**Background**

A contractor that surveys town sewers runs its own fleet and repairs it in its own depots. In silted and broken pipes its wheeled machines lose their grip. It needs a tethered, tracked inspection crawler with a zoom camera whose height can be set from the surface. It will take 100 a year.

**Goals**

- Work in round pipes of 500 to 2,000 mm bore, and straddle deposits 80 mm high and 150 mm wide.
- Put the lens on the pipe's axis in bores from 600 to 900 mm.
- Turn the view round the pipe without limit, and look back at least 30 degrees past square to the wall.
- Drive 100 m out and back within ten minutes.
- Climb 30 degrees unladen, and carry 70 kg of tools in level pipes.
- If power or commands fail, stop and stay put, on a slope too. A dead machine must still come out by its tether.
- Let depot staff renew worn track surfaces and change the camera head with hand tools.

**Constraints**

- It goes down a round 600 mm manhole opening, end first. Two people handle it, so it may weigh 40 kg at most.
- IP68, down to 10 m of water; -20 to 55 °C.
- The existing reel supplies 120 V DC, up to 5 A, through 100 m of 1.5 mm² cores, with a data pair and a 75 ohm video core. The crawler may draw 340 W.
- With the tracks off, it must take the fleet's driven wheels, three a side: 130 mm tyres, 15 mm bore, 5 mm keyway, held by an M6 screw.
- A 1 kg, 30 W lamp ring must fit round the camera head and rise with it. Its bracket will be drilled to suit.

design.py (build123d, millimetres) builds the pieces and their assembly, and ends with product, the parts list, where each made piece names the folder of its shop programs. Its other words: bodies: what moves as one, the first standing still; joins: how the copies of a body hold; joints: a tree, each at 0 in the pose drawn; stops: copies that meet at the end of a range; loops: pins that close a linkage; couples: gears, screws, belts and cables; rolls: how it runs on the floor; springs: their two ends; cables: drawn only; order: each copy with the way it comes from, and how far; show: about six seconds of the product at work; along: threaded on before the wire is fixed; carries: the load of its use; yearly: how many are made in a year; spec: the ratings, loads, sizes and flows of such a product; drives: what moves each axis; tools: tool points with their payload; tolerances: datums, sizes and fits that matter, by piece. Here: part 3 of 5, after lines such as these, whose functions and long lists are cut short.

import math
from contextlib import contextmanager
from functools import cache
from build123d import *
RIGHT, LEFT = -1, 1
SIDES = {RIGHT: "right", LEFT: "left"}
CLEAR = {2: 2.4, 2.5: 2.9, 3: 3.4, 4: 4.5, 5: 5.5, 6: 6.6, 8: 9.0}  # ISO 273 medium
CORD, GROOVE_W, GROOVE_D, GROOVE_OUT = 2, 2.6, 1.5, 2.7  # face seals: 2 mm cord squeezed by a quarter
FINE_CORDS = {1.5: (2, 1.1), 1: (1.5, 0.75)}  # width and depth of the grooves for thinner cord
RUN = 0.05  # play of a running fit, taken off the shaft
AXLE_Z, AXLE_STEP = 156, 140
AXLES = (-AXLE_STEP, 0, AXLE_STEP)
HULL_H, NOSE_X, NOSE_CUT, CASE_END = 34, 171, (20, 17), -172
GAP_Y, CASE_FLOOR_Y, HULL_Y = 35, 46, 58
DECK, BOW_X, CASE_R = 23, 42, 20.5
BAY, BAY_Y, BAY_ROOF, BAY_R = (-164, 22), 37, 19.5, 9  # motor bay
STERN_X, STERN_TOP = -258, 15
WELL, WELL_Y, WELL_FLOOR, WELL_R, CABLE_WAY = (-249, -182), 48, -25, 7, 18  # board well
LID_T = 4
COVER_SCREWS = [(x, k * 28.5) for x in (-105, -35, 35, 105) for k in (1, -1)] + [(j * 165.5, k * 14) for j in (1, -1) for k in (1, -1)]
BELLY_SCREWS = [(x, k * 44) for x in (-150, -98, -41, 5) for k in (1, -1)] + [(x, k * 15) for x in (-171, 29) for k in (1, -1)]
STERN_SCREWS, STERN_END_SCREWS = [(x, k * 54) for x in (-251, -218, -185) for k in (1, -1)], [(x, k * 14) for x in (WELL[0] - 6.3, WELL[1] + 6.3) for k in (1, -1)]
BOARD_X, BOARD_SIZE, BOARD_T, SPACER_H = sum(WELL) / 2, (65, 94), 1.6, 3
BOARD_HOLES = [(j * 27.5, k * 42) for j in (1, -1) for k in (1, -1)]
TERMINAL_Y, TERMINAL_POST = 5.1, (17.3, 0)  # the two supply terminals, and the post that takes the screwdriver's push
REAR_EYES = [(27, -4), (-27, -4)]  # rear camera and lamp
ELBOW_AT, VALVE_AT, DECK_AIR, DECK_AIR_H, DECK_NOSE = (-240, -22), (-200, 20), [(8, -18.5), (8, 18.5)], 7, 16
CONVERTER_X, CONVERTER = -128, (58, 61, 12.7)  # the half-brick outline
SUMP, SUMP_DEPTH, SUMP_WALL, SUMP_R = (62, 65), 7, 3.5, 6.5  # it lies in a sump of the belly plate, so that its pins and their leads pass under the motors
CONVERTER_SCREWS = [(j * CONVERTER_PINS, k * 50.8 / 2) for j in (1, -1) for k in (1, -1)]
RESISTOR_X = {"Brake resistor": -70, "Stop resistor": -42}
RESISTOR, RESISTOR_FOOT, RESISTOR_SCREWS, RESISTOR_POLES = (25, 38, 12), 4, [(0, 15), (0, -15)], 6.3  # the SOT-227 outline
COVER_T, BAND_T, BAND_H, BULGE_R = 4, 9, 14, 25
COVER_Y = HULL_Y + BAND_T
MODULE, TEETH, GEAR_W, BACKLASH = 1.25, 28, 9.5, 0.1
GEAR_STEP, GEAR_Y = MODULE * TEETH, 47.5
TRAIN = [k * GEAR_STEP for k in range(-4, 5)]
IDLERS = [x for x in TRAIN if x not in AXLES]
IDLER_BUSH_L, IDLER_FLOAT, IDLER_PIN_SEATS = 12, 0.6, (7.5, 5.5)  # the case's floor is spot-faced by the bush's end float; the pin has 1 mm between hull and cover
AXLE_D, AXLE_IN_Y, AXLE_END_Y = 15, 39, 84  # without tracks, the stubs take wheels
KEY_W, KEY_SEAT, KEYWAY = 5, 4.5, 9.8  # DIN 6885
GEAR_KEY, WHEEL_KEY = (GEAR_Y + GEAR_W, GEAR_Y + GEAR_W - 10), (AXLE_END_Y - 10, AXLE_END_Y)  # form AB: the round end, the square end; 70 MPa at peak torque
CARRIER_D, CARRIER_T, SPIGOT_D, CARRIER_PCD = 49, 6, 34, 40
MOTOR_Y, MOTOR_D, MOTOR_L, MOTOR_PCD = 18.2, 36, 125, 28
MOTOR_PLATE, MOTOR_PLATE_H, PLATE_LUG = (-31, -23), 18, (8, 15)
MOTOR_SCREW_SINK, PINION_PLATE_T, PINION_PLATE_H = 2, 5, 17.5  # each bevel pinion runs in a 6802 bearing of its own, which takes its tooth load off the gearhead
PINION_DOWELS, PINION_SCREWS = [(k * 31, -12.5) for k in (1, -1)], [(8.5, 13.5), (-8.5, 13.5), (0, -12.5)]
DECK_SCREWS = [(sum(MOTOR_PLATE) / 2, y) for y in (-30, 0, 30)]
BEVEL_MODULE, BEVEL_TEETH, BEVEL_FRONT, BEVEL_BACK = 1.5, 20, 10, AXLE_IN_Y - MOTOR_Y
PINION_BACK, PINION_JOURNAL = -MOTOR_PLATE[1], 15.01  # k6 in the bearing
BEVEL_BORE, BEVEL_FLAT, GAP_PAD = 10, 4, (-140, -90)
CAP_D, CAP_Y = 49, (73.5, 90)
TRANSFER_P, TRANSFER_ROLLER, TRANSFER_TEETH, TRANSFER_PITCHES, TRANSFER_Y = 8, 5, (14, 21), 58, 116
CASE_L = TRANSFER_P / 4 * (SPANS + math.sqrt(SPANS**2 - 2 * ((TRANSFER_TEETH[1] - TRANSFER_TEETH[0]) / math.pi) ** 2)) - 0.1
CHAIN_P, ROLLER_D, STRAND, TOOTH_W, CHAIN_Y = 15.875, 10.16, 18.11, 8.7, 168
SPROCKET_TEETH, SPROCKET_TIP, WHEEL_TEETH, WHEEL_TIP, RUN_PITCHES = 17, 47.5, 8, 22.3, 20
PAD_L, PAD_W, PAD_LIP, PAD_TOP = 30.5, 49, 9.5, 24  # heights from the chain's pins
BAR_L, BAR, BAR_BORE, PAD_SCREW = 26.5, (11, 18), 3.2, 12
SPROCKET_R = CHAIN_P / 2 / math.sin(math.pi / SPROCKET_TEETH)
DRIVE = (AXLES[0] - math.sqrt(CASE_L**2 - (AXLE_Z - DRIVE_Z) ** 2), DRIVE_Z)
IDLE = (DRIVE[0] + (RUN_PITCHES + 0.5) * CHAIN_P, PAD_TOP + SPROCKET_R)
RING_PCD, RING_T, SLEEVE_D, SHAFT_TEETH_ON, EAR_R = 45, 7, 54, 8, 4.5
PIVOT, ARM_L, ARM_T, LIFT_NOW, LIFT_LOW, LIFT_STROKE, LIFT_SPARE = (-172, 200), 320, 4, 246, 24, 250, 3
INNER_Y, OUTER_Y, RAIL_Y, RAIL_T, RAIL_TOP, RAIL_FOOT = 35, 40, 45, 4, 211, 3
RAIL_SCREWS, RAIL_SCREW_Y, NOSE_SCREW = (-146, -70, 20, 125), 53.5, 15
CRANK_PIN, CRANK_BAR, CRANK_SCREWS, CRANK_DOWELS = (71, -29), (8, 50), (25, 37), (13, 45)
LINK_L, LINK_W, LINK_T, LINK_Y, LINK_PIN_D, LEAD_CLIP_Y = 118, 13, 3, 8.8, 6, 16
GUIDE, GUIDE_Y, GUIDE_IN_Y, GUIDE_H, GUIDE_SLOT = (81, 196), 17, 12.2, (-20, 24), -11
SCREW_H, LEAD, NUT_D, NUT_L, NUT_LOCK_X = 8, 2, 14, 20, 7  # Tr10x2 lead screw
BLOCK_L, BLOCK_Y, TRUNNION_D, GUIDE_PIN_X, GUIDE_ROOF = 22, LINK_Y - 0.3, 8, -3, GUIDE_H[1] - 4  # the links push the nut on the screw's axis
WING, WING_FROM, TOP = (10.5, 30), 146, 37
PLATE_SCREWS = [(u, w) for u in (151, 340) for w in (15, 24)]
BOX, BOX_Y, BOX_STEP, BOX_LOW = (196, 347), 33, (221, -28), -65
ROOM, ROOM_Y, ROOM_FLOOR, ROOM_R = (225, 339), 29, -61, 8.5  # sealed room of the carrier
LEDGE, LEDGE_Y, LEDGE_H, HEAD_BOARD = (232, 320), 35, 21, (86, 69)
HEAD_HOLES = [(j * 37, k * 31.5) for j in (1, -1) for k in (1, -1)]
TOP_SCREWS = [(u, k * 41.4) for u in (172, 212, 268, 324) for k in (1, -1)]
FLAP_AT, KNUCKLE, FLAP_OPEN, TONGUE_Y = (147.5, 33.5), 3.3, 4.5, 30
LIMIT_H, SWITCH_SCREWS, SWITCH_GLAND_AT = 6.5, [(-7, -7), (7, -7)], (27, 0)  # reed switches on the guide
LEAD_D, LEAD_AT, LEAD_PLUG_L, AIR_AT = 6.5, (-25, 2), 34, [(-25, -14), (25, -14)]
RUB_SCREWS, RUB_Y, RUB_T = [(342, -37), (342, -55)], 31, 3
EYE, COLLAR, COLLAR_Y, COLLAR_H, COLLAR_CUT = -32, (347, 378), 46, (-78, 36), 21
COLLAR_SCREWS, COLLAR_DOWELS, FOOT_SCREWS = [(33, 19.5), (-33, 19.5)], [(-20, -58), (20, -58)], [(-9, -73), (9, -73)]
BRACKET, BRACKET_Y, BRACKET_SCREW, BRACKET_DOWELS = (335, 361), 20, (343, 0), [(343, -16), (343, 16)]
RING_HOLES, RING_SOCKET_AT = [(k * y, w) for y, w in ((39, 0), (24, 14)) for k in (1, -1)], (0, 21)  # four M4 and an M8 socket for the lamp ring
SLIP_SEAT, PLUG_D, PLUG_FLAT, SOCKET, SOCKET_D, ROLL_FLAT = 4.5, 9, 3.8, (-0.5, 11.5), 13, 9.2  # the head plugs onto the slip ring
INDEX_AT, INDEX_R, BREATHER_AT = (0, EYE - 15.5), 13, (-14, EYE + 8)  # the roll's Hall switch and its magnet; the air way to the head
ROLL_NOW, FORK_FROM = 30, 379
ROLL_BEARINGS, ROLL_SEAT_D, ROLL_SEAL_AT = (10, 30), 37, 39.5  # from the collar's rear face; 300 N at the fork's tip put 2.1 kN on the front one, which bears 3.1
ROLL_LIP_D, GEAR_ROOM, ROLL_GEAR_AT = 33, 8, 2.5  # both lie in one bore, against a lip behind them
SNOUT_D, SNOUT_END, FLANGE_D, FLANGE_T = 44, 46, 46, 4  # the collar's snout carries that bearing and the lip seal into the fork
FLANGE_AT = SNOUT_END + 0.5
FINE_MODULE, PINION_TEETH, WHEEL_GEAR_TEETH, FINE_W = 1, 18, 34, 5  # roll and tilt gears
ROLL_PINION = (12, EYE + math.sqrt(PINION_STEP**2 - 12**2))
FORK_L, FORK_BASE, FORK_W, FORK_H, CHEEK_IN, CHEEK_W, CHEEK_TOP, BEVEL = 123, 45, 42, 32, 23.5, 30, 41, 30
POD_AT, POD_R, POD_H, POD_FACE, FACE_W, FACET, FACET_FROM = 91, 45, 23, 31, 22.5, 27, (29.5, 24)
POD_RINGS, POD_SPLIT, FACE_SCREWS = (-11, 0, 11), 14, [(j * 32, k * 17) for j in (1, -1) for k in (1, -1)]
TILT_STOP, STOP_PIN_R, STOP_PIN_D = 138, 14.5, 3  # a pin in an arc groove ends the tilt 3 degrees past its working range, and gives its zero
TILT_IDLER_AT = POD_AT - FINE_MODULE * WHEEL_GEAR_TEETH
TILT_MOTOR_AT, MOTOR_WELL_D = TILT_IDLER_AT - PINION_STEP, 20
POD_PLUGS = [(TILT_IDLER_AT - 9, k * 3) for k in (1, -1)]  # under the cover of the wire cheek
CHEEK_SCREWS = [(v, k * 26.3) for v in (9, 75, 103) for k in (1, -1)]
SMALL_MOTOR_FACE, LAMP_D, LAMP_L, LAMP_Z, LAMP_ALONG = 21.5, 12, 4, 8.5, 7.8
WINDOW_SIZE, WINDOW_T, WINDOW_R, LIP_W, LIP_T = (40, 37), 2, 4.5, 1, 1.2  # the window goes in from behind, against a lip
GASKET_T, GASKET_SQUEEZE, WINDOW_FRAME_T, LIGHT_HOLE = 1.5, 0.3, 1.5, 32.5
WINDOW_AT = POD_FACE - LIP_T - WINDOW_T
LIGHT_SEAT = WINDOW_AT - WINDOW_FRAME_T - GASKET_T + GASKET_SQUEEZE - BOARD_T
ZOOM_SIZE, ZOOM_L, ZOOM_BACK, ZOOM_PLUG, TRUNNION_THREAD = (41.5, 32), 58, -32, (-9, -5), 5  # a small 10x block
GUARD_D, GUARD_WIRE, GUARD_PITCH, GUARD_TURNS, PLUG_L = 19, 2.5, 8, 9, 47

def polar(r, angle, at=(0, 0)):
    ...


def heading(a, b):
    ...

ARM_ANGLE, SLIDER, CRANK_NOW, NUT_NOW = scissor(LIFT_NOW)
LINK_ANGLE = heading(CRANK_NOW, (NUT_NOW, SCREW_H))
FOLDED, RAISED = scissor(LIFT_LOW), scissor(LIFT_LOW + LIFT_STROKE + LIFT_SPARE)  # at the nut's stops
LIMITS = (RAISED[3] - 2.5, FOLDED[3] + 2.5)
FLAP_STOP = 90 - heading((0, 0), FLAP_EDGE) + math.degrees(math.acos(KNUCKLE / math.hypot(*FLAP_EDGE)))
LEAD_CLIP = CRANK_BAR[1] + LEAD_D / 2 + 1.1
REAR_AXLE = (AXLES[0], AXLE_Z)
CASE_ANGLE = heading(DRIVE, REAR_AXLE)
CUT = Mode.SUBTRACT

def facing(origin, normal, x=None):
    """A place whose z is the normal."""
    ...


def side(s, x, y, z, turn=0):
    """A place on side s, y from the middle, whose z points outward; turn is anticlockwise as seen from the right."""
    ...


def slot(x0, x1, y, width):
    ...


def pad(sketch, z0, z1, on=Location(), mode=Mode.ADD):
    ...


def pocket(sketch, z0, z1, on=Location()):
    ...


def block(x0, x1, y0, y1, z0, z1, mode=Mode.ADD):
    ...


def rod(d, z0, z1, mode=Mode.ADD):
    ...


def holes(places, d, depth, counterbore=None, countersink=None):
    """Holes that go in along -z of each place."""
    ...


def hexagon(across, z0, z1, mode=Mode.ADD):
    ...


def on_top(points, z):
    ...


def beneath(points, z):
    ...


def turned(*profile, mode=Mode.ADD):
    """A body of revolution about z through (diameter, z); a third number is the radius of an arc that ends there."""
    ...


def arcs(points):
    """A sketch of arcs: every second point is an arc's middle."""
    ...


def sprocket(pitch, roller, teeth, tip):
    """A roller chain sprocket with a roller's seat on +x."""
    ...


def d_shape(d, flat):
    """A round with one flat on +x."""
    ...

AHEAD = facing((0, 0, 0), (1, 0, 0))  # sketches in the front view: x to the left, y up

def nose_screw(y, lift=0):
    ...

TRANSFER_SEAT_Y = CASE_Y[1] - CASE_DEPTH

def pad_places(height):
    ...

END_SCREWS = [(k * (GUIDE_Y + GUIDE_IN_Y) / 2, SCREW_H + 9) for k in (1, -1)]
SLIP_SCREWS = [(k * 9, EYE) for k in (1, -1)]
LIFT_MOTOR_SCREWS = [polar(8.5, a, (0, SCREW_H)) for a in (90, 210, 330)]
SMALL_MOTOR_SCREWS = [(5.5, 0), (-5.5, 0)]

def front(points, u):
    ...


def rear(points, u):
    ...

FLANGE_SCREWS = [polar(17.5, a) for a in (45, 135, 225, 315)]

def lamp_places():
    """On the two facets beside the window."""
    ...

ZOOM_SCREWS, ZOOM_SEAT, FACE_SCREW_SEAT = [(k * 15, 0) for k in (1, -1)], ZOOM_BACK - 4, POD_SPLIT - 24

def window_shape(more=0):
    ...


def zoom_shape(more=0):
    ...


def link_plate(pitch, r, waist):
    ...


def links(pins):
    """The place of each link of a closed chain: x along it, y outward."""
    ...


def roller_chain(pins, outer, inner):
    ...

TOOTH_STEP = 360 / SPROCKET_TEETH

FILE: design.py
TRACK_PINS = ([polar(SPROCKET_R, 90 + k * TOOTH_STEP, DRIVE) for k in range(9)] + [(DRIVE[0] + (k + 0.5) * CHAIN_P, PAD_TOP) for k in range(RUN_PITCHES + 1)]
              + [polar(SPROCKET_R, k * TOOTH_STEP - 90, IDLE) for k in range(1, 9)] + [(DRIVE[0] + k * CHAIN_P, DRIVE[1] + SPROCKET_R) for k in range(RUN_PITCHES, 0, -1)])
PAD_PLACES = links(TRACK_PINS)[::2]


@cache
def make_track_chain():
    """10A-2; the middle plates of each outer link are bent over into tabs for a pad."""
    ends = [(k * CHAIN_P / 2, 0) for k in (1, -1)]
    with BuildPart() as outer:
        for z in (-17.9, 15.9):
            pad(link_plate(CHAIN_P, 6.7, 4.4), z, z + 2)
        block(-BAR_L / 2, BAR_L / 2, -6, BAR[0] - 3, -2.2, 2.2)
        block(-BAR_L / 2, BAR_L / 2, BAR[0] - 3, BAR[0], -19, 19)
        with Locations(*ends):
            rod(5.08, -19.2, 19.2)
        holes(pad_places(BAR[0]), 3, 3)
    with BuildPart() as inner:
        for z in (-15.8, -4.3, 2.3, 13.8):
            pad(link_plate(CHAIN_P, 7.3, 5.6), z, z + 2)
        with Locations(*ends):
            rod(ROLLER_D, -13.8, 13.8)
    return roller_chain(TRACK_PINS, outer.part, inner.part)


SHAFT_TURN = 90 + SHAFT_TEETH_ON * TOOTH_STEP  # where the drive shaft's keys stand


def transfer_pins():
    """Rollers seated in both sprockets, and evenly spaced on the two spans."""
    small, large = (TRANSFER_P / 2 / math.sin(math.pi / n) for n in TRANSFER_TEETH)
    lean = math.degrees(math.asin((large - small) / CASE_L))

    def seated(at, r, teeth, phase, middle, half):
        turns = sorted((phase + k * 360 / teeth - middle + 180) % 360 - 180 for k in range(teeth))
        return [polar(r, middle + a, at) for a in turns if abs(a) <= half]

    def span(a, b):
        n = round(math.dist(a, b) / TRANSFER_P)
        return [(a[0] + (b[0] - a[0]) * k / n, a[1] + (b[1] - a[1]) * k / n) for k in range(1, n)]

    top = seated(REAR_AXLE, small, TRANSFER_TEETH[0], 0, CASE_ANGLE, 90 - lean)
    foot = seated(DRIVE, large, TRANSFER_TEETH[1], SHAFT_TURN, CASE_ANGLE + 180, 90 + lean)
    return top + span(top[-1], foot[0]) + foot + span(foot[-1], top[0])


@cache
def make_transfer_chain():
    ends = [(k * TRANSFER_P / 2, 0) for k in (1, -1)]
    with BuildPart() as outer:
        for z in (-3.2, 2.4):
            pad(link_plate(TRANSFER_P, 3.2, 2.2), z, z + 0.8)
        with Locations(*ends):
            rod(2.3, -4, 4)
    with BuildPart() as inner:
        for z in (-2.3, 1.5):
            pad(link_plate(TRANSFER_P, 3.5, 2.7), z, z + 0.8)
        with Locations(*ends):
            rod(TRANSFER_ROLLER, -1.5, 1.5)
    return roller_chain(transfer_pins(), outer.part, inner.part)


@cache
def make_transfer_sprocket(teeth, hub_end):
    mid, length = TRANSFER_Y - TRANSFER_SEAT_Y, hub_end - TRANSFER_SEAT_Y
    with BuildPart() as part:
        turned((AXLE_D, 0), (19, 0), (19, 0.5), (25, 0.5), (25, length - 1.5), (20, length - 1.5), (20, length), (AXLE_D, length))
        pad(sprocket(TRANSFER_P, TRANSFER_ROLLER, teeth, TRANSFER_P / 2 / math.sin(math.pi / teeth) + 1.8), mid - 1.4, mid + 1.4)
        holes([Pos(0, 0, length)], AXLE_D, length)
        block(0, KEYWAY, -KEY_W / 2, KEY_W / 2, 0, length, CUT)
    return part.part


@cache
def make_bevel_gear(*hub):
    """A mitre gear with a D bore; the cones' apex is its origin. Its hub has steps (diameter, end)."""
    r, c = BEVEL_MODULE * BEVEL_TEETH / 2, math.sqrt(0.5)
    back, pressure, heel = r / c, math.radians(20), r + 1.7

    def section(z):
        def point(rho, way):
            a = math.acos(min(back * math.cos(pressure) / rho, 1))
            half = (math.pi * BEVEL_MODULE - 0.3) / 4 / back + math.tan(pressure) - pressure - math.tan(a) + a
            return rho * c * z / (r + (back - rho) * c), way * math.degrees(half / c)

        radii = [back + k * BEVEL_MODULE for k in (-1.05, -0.1, 1)]
        tooth = [point(rho, -1) for rho in radii] + [point(radii[2], 0)] + [point(rho, 1) for rho in radii[::-1]] + [(point(back - 1.3 * BEVEL_MODULE, 0)[0], 180 / BEVEL_TEETH)]
        return Pos(0, 0, z) * arcs([polar(d, a + k * 360 / BEVEL_TEETH) for k in range(BEVEL_TEETH) for d, a in tooth])

    with BuildPart() as part:
        loft([section(BEVEL_FRONT), section(heel)], ruled=True)
        with Locations((0, 0, BEVEL_FRONT)):
            Cone(2 * r - BEVEL_FRONT, 2 * r - heel, heel - BEVEL_FRONT, align=(Align.CENTER, Align.CENTER, Align.MIN), mode=Mode.INTERSECT)
        for d, end in hub:
            rod(d, heel, end)
        pocket(d_shape(BEVEL_BORE, BEVEL_FLAT + 0.02), BEVEL_FRONT, hub[-1][1])
    return part.part


DRIVE_MOTOR_SCREWS = [polar(MOTOR_PCD / 2, a) for a in range(0, 360, 90)]
LIFT_MOTOR_L, SMALL_MOTOR_L = 70, 44


@cache
def make_gearmotor(d, length, pilot, shaft, screws, size):
    """The case of a gearmotor with its encoder; the face is z = 0."""
    with BuildPart() as part:
        turned((0, -length), (0.83 * d, -length), (0.83 * d, -0.9 * length), (d - 1, -0.9 * length), (d - 1, -0.4 * length), (d, -0.4 * length), (d, 0), (pilot - RUN, 0), (pilot - RUN, 1.5), (shaft + 0.05, 1.5), (shaft + 0.05, -10), (0, -10))
        holes(on_top(screws, 0), size, 2.2 * size)
    return part.part


def make_drive_motor():
    return make_gearmotor(MOTOR_D, MOTOR_L, 22, 12, tuple(DRIVE_MOTOR_SCREWS), 3)


def make_lift_motor():
    return make_gearmotor(22, LIFT_MOTOR_L, 10, 4, tuple(polar(8.5, a) for a in (90, 210, 330)), 2.5)


def make_head_motor():
    return make_gearmotor(16, SMALL_MOTOR_L, 7, 4, tuple(SMALL_MOTOR_SCREWS), 2)


@cache
def make_drive_motor_shaft():
    back, face, d = -MOTOR_PLATE[0] - PINION_BACK - 0.3, -MOTOR_PLATE[0] - BEVEL_FRONT, BEVEL_BORE - 0.02
    with BuildPart() as part:
        turned((0, -9.9), (12, -9.9), (12, back), (d, back), (d, face), (7, face), (7, face + 1), (d, face + 1), (d, face + 3), (0, face + 3))
        block(BEVEL_FLAT, d, -d, d, back, face + 3, CUT)
    return part.part


@cache
def make_gap_pad():
    """Leads the drive motors' heat into the deck; they press it in by 0.5."""
    with BuildPart() as part:
        block(*GAP_PAD, -30, 30, BAY_ROOF - 2.5, BAY_ROOF)
    return part.part


@cache
def make_small_motor_shaft():
    with BuildPart() as part:
        rod(3.98, -9.9, 15)
        block(1.48, 3, -2, 2, 4, 15, CUT)
    return part.part


SCREW_TAIL, SCREW_SEAT = GUIDE[0] + 0.2, BOX[0] + 7

@cache
def make_lead_screw():
    """Tr10x2 with turned ends; z is the platform's forward size."""
    end = ROOM[0] - 8
    with BuildPart() as part:
        turned((0, GUIDE[0] - 5), (6 - RUN, GUIDE[0] - 5), (6 - RUN, SCREW_TAIL), (10, SCREW_TAIL), (10, BOX[0] - 2), (12, BOX[0] - 0.5), (12, SCREW_SEAT - 0.8), (11.4, SCREW_SEAT), (10, SCREW_SEAT), (10, end), (0, end))
        pocket(d_shape(4.02, 1.51), end - 9, end)
    return part.part


@cache
def make_tether_socket():
    """z = 0 is the stern; z points aft."""
    with BuildPart() as part:
        turned((0, -13), (16, -13), (16, -9), (20, -9), (20, 0), (28, 0), (28, 3), (24, 3), (24, 15), (0, 15))
    return part.part


@cache
def make_tether_plug():
    """The bend guard screws onto a round thread on its tail, which is drawn plain."""
    with BuildPart() as part:
        turned((24, 3), (32, 3), (34, 4), (34, PLUG_L - 3), (29, PLUG_L), (GUARD_D - GUARD_WIRE + 0.06, PLUG_L), (GUARD_D - GUARD_WIRE + 0.06, PLUG_L + 20), (0, PLUG_L + 20), (0, 15), (24, 15))
        for k in (1, -1):
            block(-12, 12, k * 16, k * 18, PLUG_L - 20, PLUG_L, CUT)  # flats for a 32 mm spanner
    return part.part


@cache
def make_rear_eye():
    """The rear camera and the rear lamp come in the same M12 barrel."""
    with BuildPart() as part:
        turned((0, -12), (10, -12), (10, -9), (12, -9), (12, 0), (16, 0), (16, 11), (15, 12), (11, 12), (11, 11), (0, 11))
    return part.part


LID_THREAD = 5  # under the stern lid, for the lock nuts


@cache
def make_lead_elbow():
    with BuildPart() as part:
        turned((0, -LID_T - LID_THREAD), (12, -LID_T - LID_THREAD), (12, 0), (16, 0), (16, 3), (13, 3), (13, 12), (10, 14), (0, 14))
        with Locations(facing((0, 0, 8.5), (1, 0, 0))):
            rod(10, 0, 14)
    return part.part


@cache
def make_fill_valve():
    with BuildPart() as part:
        turned((0, -LID_T - LID_THREAD), (8, -LID_T - LID_THREAD), (8, 0), (9.5, 0), (9.5, 11), (8, 12), (0, 12))
        hexagon(12, 0, 3.5)
        rod(4, -LID_T - LID_THREAD, 6, CUT)  # up to the valve core
    return part.part


AIR_STEM, AIR_NOSE, AIR_BEND = 27, 24, 42


@cache
def make_deck_fitting():
    """A low swivelling push-in elbow; the tube leaves along +x."""
    with BuildPart() as part:
        turned((0, -3.5), (5, -3.5), (5, 0), (9, 0), (9, DECK_AIR_H + 5), (0, DECK_AIR_H + 5))
        with Locations(facing((0, 0, DECK_AIR_H), (1, 0, 0))):
            rod(9.5, 0, DECK_NOSE)
            rod(2.4, 0, DECK_NOSE, CUT)
        rod(2.5, -3.5, DECK_AIR_H + 1.5, CUT)
    return part.part


@cache
def make_air_elbow():
    """A swivelling push-in fitting on a long stem; it bends toward +x."""
    with BuildPart() as part:
        turned((0, -5), (5, -5), (5, 0), (9, 0), (9, 4), (7, 4), (7, AIR_STEM), (0, AIR_STEM))
        with Locations(Pos(0, 0, AIR_STEM) * Rot(0, AIR_BEND, 0)):
            rod(9.5, -4, AIR_NOSE)
            rod(2.5, -1.5, AIR_NOSE, CUT)
        rod(2.4, -5, AIR_STEM, CUT)
    return part.part


@cache
def make_lead_socket():
    """With the lead's plug screwed on."""
    with BuildPart() as part:
        turned((0, -8), (12, -8), (12, 0), (15, 0), (15, 3), (12, 3), (12, 5), (14.5, 5), (14.5, 16), (13, 16), (13, LEAD_PLUG_L - 6), (9, LEAD_PLUG_L), (0, LEAD_PLUG_L))
    return part.part


@cache
def make_ring_socket():
    """It reaches through the collar; drawn with its cap on."""
    with BuildPart() as part:
        turned((0, ROOM[1] - BOX[1]), (8, ROOM[1] - BOX[1]), (8, 0), (11, 0), (11, 3), (8, 3), (8, 20), (10, 20), (10, 28), (0, 28))
    return part.part


@cache
def make_switch_gland():
    with BuildPart() as part:
        turned((3.6, -6), (6, -6), (6, 0), (9, 0), (9, 7), (7, 9), (3.6, 9))
    return part.part


@cache
def make_limit_switch():
    """The reed lies along x; the slots in its flange let it be set by 1 mm each way."""
    with BuildPart() as part:
        block(-11.5, 11.5, -3.5, 3.5, 0, 5.9)
        block(-11.5, 11.5, -3.5, 10.4, 0, 3)
        for x, w in SWITCH_SCREWS:
            pocket(slot(x - 1, x + 1, -w, CLEAR[2.5]), 0, 3)
    return part.part


@cache
def make_p_clip():
    """Its screw is the origin; the lead runs along y."""
    loop = (-LEAD_AT[0] - LEAD_CLIP_Y, LEAD_CLIP - CRANK_BAR[1])
    with BuildPart() as part:
        block(-3.5, loop[0], -4, 4, 0, 2)
        with Locations(facing((loop[0], 0, loop[1]), (0, 1, 0))):
            rod(LEAD_D + 2, -4, 4)
            rod(LEAD_D, -4, 4, CUT)
        holes([Pos(0, 0, 2)], 3.2, 2)
    return part.part


@cache
def make_cable_clip():
    with BuildPart() as part:
        block(-5, 5, -5, 5, 0, 1)
        block(-2, 2, -3.2, 3.2, 1, 5.5)
        block(-2, 2, -2.2, 2.2, 3.2, 4.8, CUT)
    return part.part


@cache
def make_pod_plug():
    """A mated pair."""
    with BuildPart() as part:
        block(-5.5, 5.5, -2.5, 2.5, 0, 2.9)
    return part.part


@cache
def make_slip_ring():
    """z = 0 is the flange's seat; the capsule points to -z."""
    with BuildPart() as part:
        turned((0, -20), (12.5, -20), (12.5, 0), (24, 0), (24, 1.5), (5.05, 1.5), (5.05, -10), (0, -10))
        holes(on_top([(y, 0) for y, _ in SLIP_SCREWS], 1.5), 3.6, 1.5)
    return part.part


@cache
def make_slip_ring_rotor():
    """It ends in the keyed plug that the camera head is pushed onto."""
    with BuildPart() as part:
        turned((0, -9.9), (5, -9.9), (5, 3.7), (PLUG_D, 3.7), (PLUG_D, 10.4), (PLUG_D - 1.2, 11), (0, 11))
        block(PLUG_FLAT, PLUG_D, -PLUG_D, PLUG_D, 3.7, 11, CUT)
    return part.part


@cache
def make_head_socket():
    """The hull's air fill passes it through a vent, so that the pressure sensor watches the head too."""
    with BuildPart() as part:
        rod(SOCKET_D - 0.04, *SOCKET)
        pocket(d_shape(PLUG_D + 0.1, PLUG_FLAT + 0.05), SOCKET[0], 11.5 - SLIP_SEAT)
        block(-5.5, -3, -1, 1, *SOCKET, CUT)
    return part.part


@cache
def make_zoom_block():
    lens = ZOOM_BACK + ZOOM_L
    with BuildPart() as part:
        pad(zoom_shape(), ZOOM_BACK, lens - 18, AHEAD)
        block(ZOOM_BACK - 3.5, ZOOM_BACK, -4, 4, *ZOOM_PLUG)
        with Locations(AHEAD):
            rod(LIGHT_HOLE - 1, lens - 18, lens)
            for k, d in enumerate((28, 21, 13)):
                rod(d, lens - 0.7 * (k + 1), lens, CUT)
        holes(rear(ZOOM_SCREWS, ZOOM_BACK), 3, 7)
    return part.part


@cache
def make_window():
    with BuildPart() as part:
        pad(window_shape(), 0, WINDOW_T)
    return part.part


@cache
def make_side_lamp():
    with BuildPart() as part:
        turned((0, -LAMP_L), (LAMP_D - 0.1, -LAMP_L), (LAMP_D - 0.1, -0.4), (LAMP_D - 1, 0), (0, 0))
    return part.part


# ---------------------------------------------------------------- where each copy stands, what it moves with, and the order of work
# "glue" on dowels, keys, rings, nuts and gears is retaining compound, elsewhere epoxy or the part's own adhesive.
# Every screw also goes in with medium threadlocker, which is not listed
PLACES, BODIES, JOINS, JOINTS, COUPLES, LOOPS, STOPS, DRIVES, SPRINGS, BENCHES = {}, {"hull": []}, [], [], [], [], [], [], [], [[]]
UP, DOWN, FORE, AFT, ALONG_Y = (0, 0, 1), (0, 0, -1), (1, 0, 0), (-1, 0, 0), (0, 1, 0)


def axis_of(place, k=1):
    return [round(k * v, 6) for v in Plane(place).z_dir]


def spot(place, *point):
    return [round(v, 3) for v in (place * Pos(*point)).position]


def new(piece, place, body):
    PLACES.setdefault(piece, []).append(place)
    name = f"{piece}-{len(PLACES[piece])}"
    BODIES.setdefault(body, []).append(name)
    return name


def step(names, way=None, travel=60, **how):
    BENCHES[-1].append({"put": names, **({"from": list(way), "travel": travel} if way else {}), **how})


def join(a, b, how="press"):
    JOINS.append([a, b, how])


def fit(piece, place, body="hull", way=None, travel=60, press=None, glue=None, **how):
    """One copy; it comes along its own z unless a way is given."""
    name = new(piece, place, body)
    step([name], None if how else way or axis_of(place), travel, **how)
    if press or glue:
        join(name, press or glue, "press" if press else "glue")
    return name


def fit_all(piece, places, body="hull", way=None, travel=45, press=None, glue=None):
    """Several copies that all come the same way."""
    names = [new(piece, place, body) for place in places]
    step(names, way or axis_of(places[0]), travel)
    for name in names if press or glue else ():
        join(name, press or glue, "press" if press else "glue")
    return names


def first(piece, place, body="hull"):
    name = new(piece, place, body)
    step([name])
    return name


@contextmanager
def bench(name, way=None, travel=100, **how):
    """What is built aside, and then put in as one."""
    BENCHES.append([])
    yield
    steps = BENCHES.pop()
    BENCHES[-1].append({"group": name, "steps": steps})
    step([f"@{name}"], way, travel, **how)


def bearing(size, place, housing, outer, inner, way=None, travel=60):
    """A ball bearing, set in its H7 seat with retaining compound. Gives the inner ring. A k5 journal is drawn at its nominal size."""
    rings = [new(f"Bearing {size} outer ring", place, outer), new(f"Bearing {size} inner ring", place, inner)]
    step(rings, way or axis_of(place), travel)
    join(rings[0], housing, "glue")
    return rings[1]


def shaft_bearing(size, place, shaft, body, way=None, housing_body="hull"):
    """A ball bearing that is first pressed on its journal, by its inner ring. Gives the outer ring, which slides into its seat with retaining compound."""
    rings = [new(f"Bearing {size} outer ring", place, housing_body), new(f"Bearing {size} inner ring", place, body)]
    step(rings, way or axis_of(place))
    join(rings[1], shaft)
    return rings[0]


def key(shaft, ends, body):
    return fit(f"Key 5x{abs(ends[1] - ends[0]):g}", shaft * facing((KEY_SEAT, 0, ends[0]), FORE, UP if ends[1] > ends[0] else DOWN), body, travel=15)


def sealed_screws(piece, places, body="hull", travel=45):
    """Screws that go through a wall, each with a bonded seal under its head."""
    fit_all("Sealing washer M4" if "M4" in piece else "Sealing washer", places, body, travel=travel)
    fit_all(piece, [place * Pos(0, 0, 1) for place in places], body, travel=travel)


def clip(place, body):
    return fit("E-clip", place, body, way=list(Plane(place).x_dir), travel=14)


def hinge(name, on, at, axis=ALONG_Y, moves=None, **more):
    JOINTS.append({"name": name, "type": "hinge", "on": on, "moves": moves or name, "at": list(at), "axis": list(axis), **more})


def couple(follows, drive, between, **how):
    COUPLES.append({"follows": follows, "drive": drive, "between": between, **how})


def plate(s, x, y, z, t, turn=0):
    """A flat piece that is the same on both sides."""
    return side(RIGHT, x, y if s == RIGHT else -y - t, z, turn)


def meshing(teeth, phase, toward, other):
    """The phase of a gear of `other` teeth that lies `toward` of a gear with a tooth at `phase`."""
    return toward + 180 + 180 / other + (toward - phase) * teeth / other


HULL = Pos(0, 0, AXLE_Z)
PLATFORM = Pos(PIVOT[0], 0, PIVOT[1] + LIFT_NOW)
FORK = PLATFORM * facing((FORK_FROM, 0, EYE), (0, *polar(1, 180 + ROLL_NOW)), FORE)
POD = FORK * Pos(POD_AT, 0, 0)
MAIN_BOARD = HULL * Pos(BOARD_X, 0, WELL_FLOOR + SPACER_H)
TOP_BOARD = PLATFORM * Pos(sum(LEDGE) / 2, 0, LEDGE_H)
AXLE_NAMES = dict(zip(AXLES, ("rear axle", "middle axle", "front axle")))


def train_body(s, x):
    return f"{SIDES[s]} {AXLE_NAMES.get(x) or f'idler {IDLERS.index(x) + 1}'}"


def build_axles(s):
    """The three axles of one side. Gives their outer bearings, their gears and the bevel wheel."""
    out, gears, rings = (0, s, 0), {}, {}
    for x in AXLES:
        body, at = train_body(s, x), side(s, x, 0, AXLE_Z)
        with bench(body, out):
            shaft = first("Middle axle" if x == 0 else "Axle", at, body)
            join(shaft_bearing("6902", at * Pos(0, 0, AXLE_IN_Y), shaft, body, (0, -s, 0)), "Hull-1", "glue")
            key(at, GEAR_KEY, body)
            gears[x] = fit("Axle gear", at * Pos(0, 0, GEAR_Y), body)
            fit("Gear shim", at * Pos(0, 0, GEAR_Y + GEAR_W), body)  # picked to take up the end float
            rings[x] = shaft_bearing("6902", at * Pos(0, 0, HULL_Y), shaft, body)
    at = side(s, 0, MOTOR_Y, AXLE_Z)
    wheel = fit("Bevel gear", at, train_body(s, 0), path=[[0, -s * 15, 0], [0, 0, -70]])
    fit("Large E-clip", at * Pos(0, 0, BEVEL_FRONT - 0.95) * Rot(0, 0, 90 * s), train_body(s, 0), DOWN)
    return rings, gears, wheel


def close_gear_case(s, rings, gears):
    """Idler gears link the axles; the cover and the seal carriers close the case."""
    out = (0, s, 0)
    fit_all("Dowel 8x24", [side(s, x, AXLE_IN_Y, AXLE_Z) for x in IDLERS], glue="Hull-1")
    for x in IDLERS:
        body, at = train_body(s, x), side(s, x, 0, AXLE_Z, TRAIN.index(x) % 2 * 180 / TEETH)
        with bench(body, out, 60):
            gears[x] = first("Idler gear", at * Pos(0, 0, GEAR_Y), body)
            fit("Bronze bush", at * Pos(0, 0, CASE_FLOOR_Y - IDLER_FLOAT / 2), body, press=gears[x])
    for x in TRAIN:
        hinge(train_body(s, x), "hull", (x, s * GEAR_Y, AXLE_Z))
    for a, b in zip(TRAIN, TRAIN[1:]):
        couple(train_body(s, b), train_body(s, a), [gears[b], gears[a]], ratio=-1)
    face = side(s, 0, HULL_Y, AXLE_Z)
    fit("Gear case seal", face * Pos(0, 0, -GROOVE_D))
    fit("Gear cover", face)
    fit_all("Button screw M4x12", [face * p for p in on_top(COVER_SCREWS, COVER_T)])
    for x in AXLES:
        body, at = train_body(s, x), side(s, x, COVER_Y, AXLE_Z)
        with bench(f"{body} carrier", (0, s, 0), 60):
            carrier = first("Seal carrier", at)
            fit("Lip seal 15", at, press=carrier)
            fit("O-ring 31", at * Pos(0, 0, -4), way=(0, -s, 0))
        join(rings[x], carrier, "glue")
        fit_all("Countersunk screw M3x10", [at * p for p in on_top([polar(CARRIER_PCD / 2, a) for a in (0, 120, 240)], CARRIER_T)])
        if x != AXLES[0]:
            fit("Axle cap", side(s, x, CAP_Y[0], AXLE_Z), body)
            fit("Button screw M6x16", side(s, x, CAP_Y[1] - 1.5, AXLE_Z), body)


def build_hull():
    first("Hull", HULL)
    cases = {s: build_axles(s) for s in SIDES}
    motors = {}
    fit("Gap pad", HULL, way=DOWN, glue="Hull-1")
    with bench("drive motors", path=[[-5, 0, 0], [0, 0, -90]]):
        at = HULL * facing((MOTOR_PLATE[0], 0, 0), FORE)
        first("Motor plate", at)
        faces, turn = {s: at * Pos(s * MOTOR_Y, 0, 0) for s in SIDES}, Rot(0, 0, 180 / BEVEL_TEETH)
        t = MOTOR_PLATE[1] - MOTOR_PLATE[0]
        for s, face in faces.items():
            motors[s] = [new("Drive gearmotor", face, "hull"), new("Drive gearmotor shaft", face * turn, f"{SIDES[s]} motor")]
            step(motors[s], AFT)
            fit_all("Button screw M3x12", [face * p for p in on_top(DRIVE_MOTOR_SCREWS, t - MOTOR_SCREW_SINK)])
        fit_all("Dowel 4x10", [at * p for p in on_top(PINION_DOWELS, t + PINION_PLATE_T - 10)], glue="Motor plate-1")
        fit("Pinion plate", at * Pos(0, 0, t))
        fit_all("Button screw M3x10", [at * p for p in on_top(PINION_SCREWS, t + PINION_PLATE_T)])
        for s, face in faces.items():
            body, apex = f"{SIDES[s]} motor", face * turn * Pos(0, 0, -MOTOR_PLATE[0]) * Rot(180, 0, 0)
            with bench(f"{SIDES[s]} bevel pinion", FORE, 60):
                pinion = first("Bevel pinion", apex, body)
                join(shaft_bearing("6802", face * Pos(0, 0, t), pinion, body, AFT), "Pinion plate-1", "glue")
            fit("Large E-clip", apex * Pos(0, 0, BEVEL_FRONT - 0.95) * Rot(0, 0, 90 + 180 / BEVEL_TEETH), body, DOWN)
            hinge(body, "hull", spot(face, 0, 0, 0), FORE)
            couple(body, train_body(s, 0), [pinion, cases[s][2]], ratio=s)
    sealed_screws("Button screw M4x12", [HULL * p for p in on_top(DECK_SCREWS, DECK)])
    for s in SIDES:
        close_gear_case(s, *cases[s][:2])
    return motors


def close_hull():
    fit("Belly seal", HULL * Pos(0, 0, GROOVE_D - HULL_H - CORD), way=DOWN)
    floor = HULL * Pos(0, 0, -HULL_H)
    with bench("belly plate", DOWN):  # all three units lie on heat paste
        first("Belly plate", floor)
        converter = floor * Pos(CONVERTER_X, 0, -SUMP_DEPTH)
        fit("Converter", converter)
        sealed_screws("Button screw M3x12", [converter * p for p in beneath(CONVERTER_SCREWS, -LID_T)])
        for piece, x in RESISTOR_X.items():
            resistor = floor * Pos(x, 0, 0)
            fit(piece, resistor)
            sealed_screws("Button screw M3x12", [resistor * p for p in beneath(RESISTOR_SCREWS, -LID_T)])
            fit_all("Nut M3", [resistor * p for p in on_top(RESISTOR_SCREWS, RESISTOR_FOOT)])
    fit_all("Countersunk screw M3x10", [HULL * p for p in beneath(BELLY_SCREWS, -HULL_H - LID_T)])
    fit_all("Board spacer", [MAIN_BOARD * p for p in on_top(BOARD_HOLES, -SPACER_H)], travel=60)
    fit("Board spacer", MAIN_BOARD * Pos(*TERMINAL_POST, -SPACER_H), travel=60, glue="Hull-1")
    fit("Main board", MAIN_BOARD)
    fit_all("Button screw M3x8", [MAIN_BOARD * p for p in on_top(BOARD_HOLES, BOARD_T)], travel=60)
    stern = HULL * facing((STERN_X, 0, 0), AFT)
    fit("Tether socket", stern)
    for piece, at in zip(("Rear camera", "Rear lamp"), rear(REAR_EYES, STERN_X)):
        fit(piece, HULL * at)
    fit("Stern seal", HULL * Pos(0, 0, STERN_TOP - GROOVE_D))
    lid = HULL * Pos(0, 0, STERN_TOP)
    with bench("stern lid", UP):
        first("Stern lid", lid)
        fit("Lead elbow", lid * Pos(*ELBOW_AT, LID_T))
        fit("Elbow nut", lid * beneath([ELBOW_AT], 0)[0] * Rot(0, 0, 30))
        fit("Fill valve", lid * Pos(*VALVE_AT, LID_T))
        fit("Valve nut", lid * beneath([VALVE_AT], 0)[0])
    fit_all("Countersunk screw M3x10", [lid * p for p in on_top(STERN_SCREWS, LID_T)])
    fit_all("Button screw M2.5x10", [lid * p for p in on_top(STERN_END_SCREWS, LID_T)])
    fit_all("Deck fitting", [HULL * p * Rot(0, 0, 180) for p in on_top(DECK_AIR, DECK)])
    with bench("tether end", AFT):
        plug = first("Tether plug", stern)
        fit("Bend guard", stern * Pos(0, 0, PLUG_L + GUARD_WIRE / 2 + 0.1), press=plug)  # screwed on


def build_pod():
    """The lamps are soldered to the light board while the face is open, and the leads go out through a trunnion's thread before it is shut."""
    ahead = POD * AHEAD
    first("Pod", POD, "pod")
    fit("Zoom block", POD, "pod", axis_of(ahead), 80)
    sealed_screws("Cap screw M3x10", [POD * p for p in rear(ZOOM_SCREWS, ZOOM_SEAT)], "pod")
    with bench("pod face", axis_of(ahead), 60):
        face = first("Pod face", ahead, "pod")
        for at in lamp_places():
            fit("Side lamp", POD * at, "pod", glue=face)
        for piece, z in (("Window", WINDOW_AT), ("Window seal", WINDOW_AT + (WINDOW_T - 1.5) / 2), ("Window frame", WINDOW_AT - WINDOW_FRAME_T), ("Window gasket", LIGHT_SEAT + BOARD_T), ("Light board", LIGHT_SEAT)):
            fit(piece, ahead * Pos(0, 0, z), "pod", axis_of(ahead, -1), 30)
        fit("Face seal", ahead * Pos(0, 0, POD_SPLIT + FINE_CORDS[1][1] - 1), "pod", axis_of(ahead, -1), 30)
    fit_all("Cap screw M3x30", [POD * p for p in rear(FACE_SCREWS, FACE_SCREW_SEAT)], "pod", travel=60)
    for k in (1, -1):
        fit("Thrust washer", POD * facing((0, 0, k * POD_H), (0, 0, k)), "pod")


def build_fork():
    first("Fork", FORK, "fork")
    shaft = PLATFORM * facing((COLLAR[0], 0, EYE), FORE) * Rot(0, 0, ROLL_NOW)
    with bench("roll shaft", AFT):
        first("Roll shaft", shaft, "fork")
        fit("O-ring 13", shaft * Pos(0, 0, FLANGE_AT + FLANGE_T + 0.75 - FINE_CORDS[1.5][1]), "fork")
        fit("Head socket", shaft * Rot(0, 0, -ROLL_NOW), "fork", AFT, glue="Roll shaft-1")
    fit_all("Countersunk screw M3x10", [shaft * p for p in beneath(FLANGE_SCREWS, FLANGE_AT)], "fork")
    idler_turn = meshing(WHEEL_GEAR_TEETH, 0, 180, WHEEL_GEAR_TEETH)
    pinion_turn = Rot(0, 0, meshing(WHEEL_GEAR_TEETH, idler_turn, 180, PINION_TEETH))
    face = FORK * Pos(TILT_MOTOR_AT, 0, SMALL_MOTOR_FACE)
    motor = [new("Head gearmotor", face, "fork"), new("Head gearmotor shaft", face * pinion_turn, "tilt motor")]
    step(motor, axis_of(face, -1), 90)
    fit_all("Cap screw M2x8", [face * p for p in on_top(SMALL_MOTOR_SCREWS, 4.5)], "fork")
    with bench("pod", FORE):
        build_pod()
    for k in (1, -1):
        cheek = FORK * facing((0, 0, 0), (0, 0, k))
        piece = "Gear trunnion" if k > 0 else "Wire trunnion"
        with bench(piece.lower(), axis_of(cheek), 50):
            journal = first(piece, cheek * Pos(POD_AT, 0, POD_H), "pod")
            fit("O-ring 9", cheek * Pos(POD_AT, 0, POD_H + 2.2), "pod")
        join(journal, "Pod-1", "glue")  # thread sealant locks and seals it
        join(bearing("6801", cheek * Pos(POD_AT, 0, FORK_H - 5), "Fork-1", "fork", "pod"), journal)
    stop = fit("Dowel 3x10", FORK * Pos(POD_AT - STOP_PIN_R, 0, POD_H - 2), "fork", glue="Fork-1")
    fit("Grommet", FORK * beneath([(POD_AT, 0)], TRUNNION_THREAD - POD_H)[0], "pod", glue="Wire trunnion-1")
    fit_all("Pod plug", [FORK * p for p in beneath(POD_PLUGS, -FORK_H)], "fork", glue="Fork-1")
    fit("Cable clip", FORK * beneath([(POD_AT - 22, 0)], -FORK_H)[0], "fork", glue="Fork-1")
    deck = FORK * Pos(0, 0, FORK_H + 0.3)
    gear = fit("Tilt gear", deck * Pos(POD_AT, 0, 0), "pod")
    join(gear, "Gear trunnion-1", "glue")  # the flat drives; retaining compound keeps the small gears on
    fit("Dowel 4x10", FORK * Pos(TILT_IDLER_AT, 0, FORK_H - 5.5), "fork", glue="Fork-1")
    idler = fit("Tilt idler", deck * Pos(TILT_IDLER_AT, 0, 0) * Rot(0, 0, idler_turn), "tilt idler")
    pinion = fit("Pinion", deck * Pos(TILT_MOTOR_AT, 0, 0) * pinion_turn, "tilt motor")
    join(pinion, motor[1], "glue")
    for k in (1, -1):
        cheek = FORK * facing((0, 0, k * FORK_H), (0, 0, k))
        fit("Cheek seal", cheek * Pos(0, 0, -GROOVE_D), "fork")
        fit("Cheek cover", cheek, "fork")
        fit_all("Cap screw M2.5x6", [cheek * p for p in on_top(CHEEK_SCREWS, 1.6)], "fork")
    about = axis_of(FORK)
    hinge("tilt", "fork", spot(POD, 0, 0, 0), about, "pod", range=[-TILT_STOP, TILT_STOP])
    STOPS.extend({"joint": "tilt", "at": k * TILT_STOP, "between": ["Pod-1", stop]} for k in (1, -1))
    hinge("tilt idler", "fork", spot(deck, TILT_IDLER_AT, 0, 0), about)
    hinge("tilt motor", "fork", spot(deck, TILT_MOTOR_AT, 0, 0), about)
    couple("tilt idler", "tilt", [idler, gear], ratio=-1)
    couple("tilt motor", "tilt idler", [pinion, idler], ratio=-WHEEL_GEAR_TEETH / PINION_TEETH)
    DRIVES.append({"joint": "tilt", "by": motor, "rated": 0.5, "peak": 0.75, "speed": 35})
    return shaft


def build_head():
    """The collar with the fork turning in it. Gives the roll gear."""
    collar = PLATFORM * facing((COLLAR[0], 0, 0), FORE)
    eye = collar * Pos(0, EYE, 0)
    first("Collar", collar, "platform")
    bearing("6904", eye * Pos(0, 0, ROLL_BEARINGS[0]), "Collar-1", "platform", "fork")
    fit("Roll spacer", eye * Pos(0, 0, ROLL_BEARINGS[0] + 9), "platform", travel=60)
    bearing("6904", eye * Pos(0, 0, ROLL_BEARINGS[1]), "Collar-1", "platform", "fork")
    fit("Lip seal 22", eye * Pos(0, 0, ROLL_SEAL_AT), "platform", press="Collar-1")
    fit_all("Dowel 3x8", [collar * p for p in on_top(COLLAR_DOWELS, -4)], "platform", AFT, glue="Collar-1")
    with bench("fork", FORE):
        shaft = build_fork()
    with bench("roll gear", AFT, 60):
        gear = first("Roll gear", shaft * Pos(0, 0, ROLL_GEAR_AT), "fork")
        fit("Index magnet", shaft * Pos(0, -INDEX_R, ROLL_GEAR_AT), "fork", AFT, glue=gear)
    join(fit("Circlip", shaft * Pos(0, 0, 1.25), "fork", AFT), "Roll shaft-1", "snap")
    fit("Collar seal", collar * Pos(0, 0, GROOVE_D - CORD), "platform", AFT)
    hinge("head roll", "platform", spot(eye, 0, 0, 0), FORE, "fork")
    return gear


def build_platform():
    """Carrier, lift drive and guide."""
    first("Carrier", PLATFORM, "platform")
    spindle = PLATFORM * facing((0, 0, SCREW_H), FORE)
    face = spindle * Pos(0, 0, ROOM[0]) * Rot(0, 180, 0)
    motor = [new("Lift gearmotor", face, "platform"), new("Lift gearmotor shaft", face, "lift screw")]
    step(motor, path=[[17, 0, 0], [0, 0, 60]])
    fit_all("Button screw M2.5x8", [PLATFORM * p for p in rear(LIFT_MOTOR_SCREWS, ROOM[0] - 4)], "platform", travel=60)
    nut_at = PLATFORM * Pos(NUT_NOW, 0, SCREW_H)
    with bench("lead screw", AFT):
        first("Nut block", nut_at, "lift nut")
        unit = [new("Lead nut", spindle * Pos(0, 0, NUT_NOW + BLOCK_L / 2 - NUT_L), "lift nut"), new("Lead screw", spindle * Rot(0, 0, 180), "lift screw")]
        step(unit, FORE, 130)
        fit("Set screw M3x3", nut_at * beneath([(NUT_LOCK_X, 0)], -NUT_D / 2 - 3)[0], "lift nut")
        fit("Magnet", nut_at * side(LEFT, 0, GUIDE_IN_Y - 2.2, 0), "lift nut", glue="Nut block-1")
        fit("Lip seal 12", spindle * Pos(0, 0, BOX[0]), "platform", FORE, press="Carrier-1")  # a split sleeve pushes it home behind the bearing
        join(shaft_bearing("6000", spindle * Pos(0, 0, SCREW_SEAT), unit[1], "lift screw", FORE, "platform"), "Carrier-1", "glue")
    join(unit[0], "Nut block-1", "glue")
    for s in SIDES:  # the guide's walls will keep the links on their trunnions
        fit("Lift link", PLATFORM * plate(s, CRANK_NOW[0], LINK_Y, CRANK_NOW[1], LINK_T, LINK_ANGLE), "lift link", (0, s, 0))
    fit("Lead socket", PLATFORM * rear([LEAD_AT], BOX[0])[0], "platform")
    fit("Ring socket", PLATFORM * front([RING_SOCKET_AT], BOX[1])[0], "platform")
    fit("Index switch", PLATFORM * front([INDEX_AT], ROOM[1])[0], "platform", glue="Carrier-1")
    fit("Switch gland", PLATFORM * rear([SWITCH_GLAND_AT], BOX[0])[0], "platform")
    fit_all("Air elbow", [PLATFORM * facing((BOX[0], y, w), AFT, DOWN) for y, w in AIR_AT], "platform")
    roll_turn = Rot(0, 0, meshing(WHEEL_GEAR_TEETH, ROLL_NOW, heading((0, EYE), ROLL_PINION), PINION_TEETH))
    face = PLATFORM * front([ROLL_PINION], ROOM[1])[0]
    roll = [new("Head gearmotor", face, "platform"), new("Head gearmotor shaft", face * roll_turn, "roll motor")]
    step(roll, path=[[-16, 0, 0], [0, 8.5, 0], [0, 0, 70]])
    fit_all("Cap screw M2x8", [face * p for p in on_top(SMALL_MOTOR_SCREWS, 4.5)], "platform")
    pinion = fit("Pinion", face * Pos(0, 0, BOX[1] - ROOM[1] + 2.5) * roll_turn, "roll motor")
    join(pinion, roll[1], "glue")
    hinge("roll motor", "platform", spot(face, 0, 0, 0), FORE)
    seat = PLATFORM * front([(0, EYE)], BOX[1] - SLIP_SEAT)[0]
    step([new("Slip ring", seat, "platform"), new("Slip ring rotor", seat, "fork")], FORE)
    fit_all("Float screw", [PLATFORM * p for p in front(SLIP_SCREWS, BOX[1] - SLIP_SEAT)], "platform")
    fit("Head board", TOP_BOARD, "platform")
    fit_all("Button screw M2.5x6", [TOP_BOARD * p for p in on_top(HEAD_HOLES, BOARD_T)], "platform")
    for s in SIDES:
        fit("Rubbing plate", PLATFORM * side(s, RUB_SCREWS[0][0], RUB_Y, (RUB_SCREWS[0][1] + RUB_SCREWS[1][1]) / 2), "platform")
        fit_all("Countersunk screw M3x8", [PLATFORM * side(s, u, RUB_Y + RUB_T, w) for u, w in RUB_SCREWS], "platform")
    fit_all("Dowel 3x8", [PLATFORM * p for p in beneath(BRACKET_DOWELS, BOX_LOW + 4)], "platform", glue="Carrier-1")
    fit("Collar bracket", PLATFORM, "platform", DOWN)
    fit("Cap screw M4x20", PLATFORM * beneath([BRACKET_SCREW], BOX_LOW - 14)[0], "platform")
    with bench("guide", UP):
        first("Lift guide", PLATFORM, "platform")
        for u in LIMITS:
            fit("Limit switch", PLATFORM * side(LEFT, u, GUIDE_Y, LIMIT_H), "platform")
            fit_all("Button screw M2.5x6", [PLATFORM * side(LEFT, u + x, GUIDE_Y + 3, LIMIT_H + w) for x, w in SWITCH_SCREWS], "platform")
    fit("Carrier seal", PLATFORM * Pos(0, 0, WING[1] - GROOVE_D), "platform")
    with bench("platform top", UP):
        first("Carrier lid", PLATFORM, "platform")
        flap = fit("Tail flap", PLATFORM * Pos(FLAP_AT[0], 0, FLAP_AT[1]) * Rot(0, FLAP_OPEN, 0), "tail flap", AFT)
        pins = [fit("Spring pin", PLATFORM * side(s, FLAP_AT[0], RAIL_Y - 24, FLAP_AT[1]), "platform", press="Carrier lid-1") for s in SIDES]
    fit_all("Cap screw M2.5x10", [PLATFORM * p for p in on_top(TOP_SCREWS, TOP - 3)], "platform")
    end = PLATFORM * facing((GUIDE[0] - 4, 0, SCREW_H), FORE)
    fit("Screw bearing", end, "platform", AFT, 25)
    fit_all("Cap screw M2.5x10", [PLATFORM * p for p in rear(END_SCREWS, GUIDE[0] - 4)], "platform", travel=25)
    hinge("tail flap", "platform", spot(PLATFORM, FLAP_AT[0], 0, FLAP_AT[1]), range=[-FLAP_OPEN, FLAP_STOP - FLAP_OPEN], holds_by=[pins[0], flap])
    STOPS.extend([{"joint": "tail flap", "at": -FLAP_OPEN, "between": [flap, "Side plate-1"]}, {"joint": "tail flap", "at": FLAP_STOP - FLAP_OPEN, "between": [flap, "Carrier lid-1"]}])
    travel = [RAISED[3] - NUT_NOW, FOLDED[3] - NUT_NOW]
    hinge("lift", "platform", spot(spindle, 0, 0, SCREW_SEAT), FORE, "lift screw", range=[-360 * v / LEAD for v in travel[::-1]])
    JOINTS.append({"name": "lift nut", "type": "slide", "on": "platform", "moves": "lift nut", "at": spot(nut_at, 0, 0, 0), "axis": list(FORE), "range": travel})
    couple("lift nut", "lift", unit, ratio=-LEAD / 360, unit=True)
    DRIVES.append({"joint": "lift", "by": motor, "rated": 0.7, "peak": 1.1, "speed": 840})  # 15 mm/s; from folded, with the payload, it asks about 0.5 N m; its bridge limits it to 1 A, 1 N m
    DRIVES.append({"joint": "head roll", "by": roll, "rated": 0.6, "peak": 0.85, "speed": 35})
    return pinion

def build_lift():
    low, high = PIVOT, (PIVOT[0], PIVOT[1] + LIFT_NOW)
    cross, foot, head = (low[0] + SLIDER / 2, low[1] + LIFT_NOW / 2), (low[0] + SLIDER, low[1]), (low[0] + SLIDER, high[1])

    def at(s, point, y):
        return side(s, point[0], y, point[1])

    def end_screws(point, y, body):
        for s in SIDES:
            fit("Washer M4", at(s, point, y), body)
            fit("Button screw M4x8", at(s, point, y + 0.8), body)

    with bench("lift base", UP):
        first("Lower shaft", at(RIGHT, low, 0), "outer arms")
        outer = {s: fit("Outer arm", plate(s, low[0], OUTER_Y, low[1], ARM_T, ARM_ANGLE), "outer arms", (0, s, 0), press="Lower shaft-1") for s in SIDES}
        for s, hand in SIDES.items():
            fit("Pivot bush", at(s, head, OUTER_Y + ARM_T), "outer arms", press=outer[s])
            with bench(f"{hand} rail", (0, s, 0), 40):
                rail = first(f"{hand.title()} rail", side(s, 0, RAIL_Y, AXLE_Z))
                fit("Pivot bush", at(-s, low, -RAIL_Y), press=rail)
        end_screws(low, RAIL_Y + RAIL_T + 0.2, "outer arms")
    for s in SIDES:
        fit_all("Countersunk screw M3x10", on_top([(x, s * RAIL_SCREW_Y) for x in RAIL_SCREWS], AXLE_Z + HULL_H + RAIL_FOOT))
        fit("Cap screw M3x10", HULL * nose_screw(s * RAIL_SCREW_Y, RAIL_FOOT))
    arm = side(RIGHT, high[0], 0, high[1], -ARM_ANGLE)
    crank, nut = (high[0] + CRANK_NOW[0], high[1] + CRANK_NOW[1]), (high[0] + NUT_NOW, high[1] + SCREW_H)
    with bench("inner arms", path=[[60, 0, 60], [0, 0, 20], [220, 0, 0]]):
        first("Lift crank", arm, "inner arms")
        for s in SIDES:
            fit("Link bush", at(s, crank, BLOCK_Y - 8), "inner arms", press="Lift crank-1")
        tab = arm * facing((CRANK_BAR[1], 0, LEAD_CLIP_Y), FORE, UP)
        fit("P-clip", tab, "inner arms")
        fit("Button screw M3x6", tab * Pos(0, 0, 2), "inner arms")
        for s, hand in SIDES.items():
            fit_all("Dowel 5x12", [at(s, polar(x, -ARM_ANGLE, high), INNER_Y + ARM_T - 12) for x in CRANK_DOWELS], "inner arms", glue="Lift crank-1")
            if s == LEFT:
                fit("Upper shaft", at(RIGHT, high, 0), "platform", (0, s, 0), 120)
            with bench(f"{hand} inner arm", (0, s, 0), 40):
                inner = first("Inner arm", plate(s, high[0], INNER_Y, high[1], ARM_T, -ARM_ANGLE), "inner arms")
                fit_all("Spacer bush", [at(s, p, INNER_Y + ARM_T) for p in (high, foot)], "inner arms", press=inner)
                fit("Pivot bush", at(s, cross, INNER_Y + ARM_T), "inner arms", press=inner)
            fit_all("Button screw M4x12", [at(s, polar(x, -ARM_ANGLE, high), INNER_Y + ARM_T) for x in CRANK_SCREWS], "inner arms")
    for s in SIDES:
        fit("Centre pin", at(s, cross, OUTER_Y + ARM_T), "outer arms", press=outer[s])
        clip(at(s, cross, INNER_Y - 0.85), "outer arms")
        fit("Lower slider pin", at(-s, foot, -INNER_Y), "inner arms", travel=25)
        fit("Slider washer", at(s, foot, RAIL_Y + RAIL_T + 0.1), "inner arms", travel=10)
        clip(at(s, foot, RAIL_Y + RAIL_T + 1.25), "inner arms")
    along = polar(110, LINK_ANGLE)
    with bench("platform", path=[[along[0], 0, along[1]], [0, 0, 100]]):  # the links slide down beside the crank's lever
        pinion = build_platform()
    pin = fit("Dowel 6x24", at(RIGHT, crank, -12), "lift link")
    for k in (1, 2):
        join(pin, f"Lift link-{k}", "glue")
    fit("Dowel 6x32", at(RIGHT, (nut[0] + GUIDE_PIN_X, high[1] + GUIDE_SLOT), -16), "lift nut", glue="Nut block-1")
    for s in SIDES:
        fit("Side plate", PLATFORM * plate(s, 0, RAIL_Y, 0, RAIL_T), "platform", (0, s, 0))
        fit_all("Button screw M4x10", [PLATFORM * side(s, u, RAIL_Y + RAIL_T, w) for u, w in PLATE_SCREWS], "platform")
        fit("Upper slider pin", at(s, head, RAIL_Y + RAIL_T + 0.1), "outer arms")
        fit("E-clip", at(s, head, OUTER_Y - 0.85) * Rot(0, 0, 90 * s), "outer arms", DOWN, 30)
    end_screws(high, RAIL_Y + RAIL_T, "platform")
    with bench("camera head", FORE):
        gear = build_head()
    couple("roll motor", "head roll", [pinion, gear], ratio=-WHEEL_GEAR_TEETH / PINION_TEETH)
    fit_all("Cap screw M4x30", [PLATFORM * p for p in front(COLLAR_SCREWS, COLLAR[1] - 10)], "platform")
    fit_all("Cap screw M4x16", [PLATFORM * p for p in rear(FOOT_SCREWS, BRACKET[0] + 4.5)], "platform")

    def xyz(point):
        return [point[0], 0, point[1]]

    hinge("outer arms", "hull", xyz(low))
    hinge("inner arms", "outer arms", xyz(cross))
    hinge("platform", "inner arms", xyz(high))
    hinge("lift link", "inner arms", xyz(crank))
    LOOPS.extend([{"between": ["hull", "inner arms"], "type": "slot", "along": list(FORE), "at": xyz(foot), "axis": list(ALONG_Y)},
                  {"between": ["platform", "outer arms"], "type": "slot", "along": list(FORE), "at": xyz(head), "axis": list(ALONG_Y)},
                  {"between": ["lift link", "lift nut"], "at": xyz(nut), "axis": list(ALONG_Y)}])
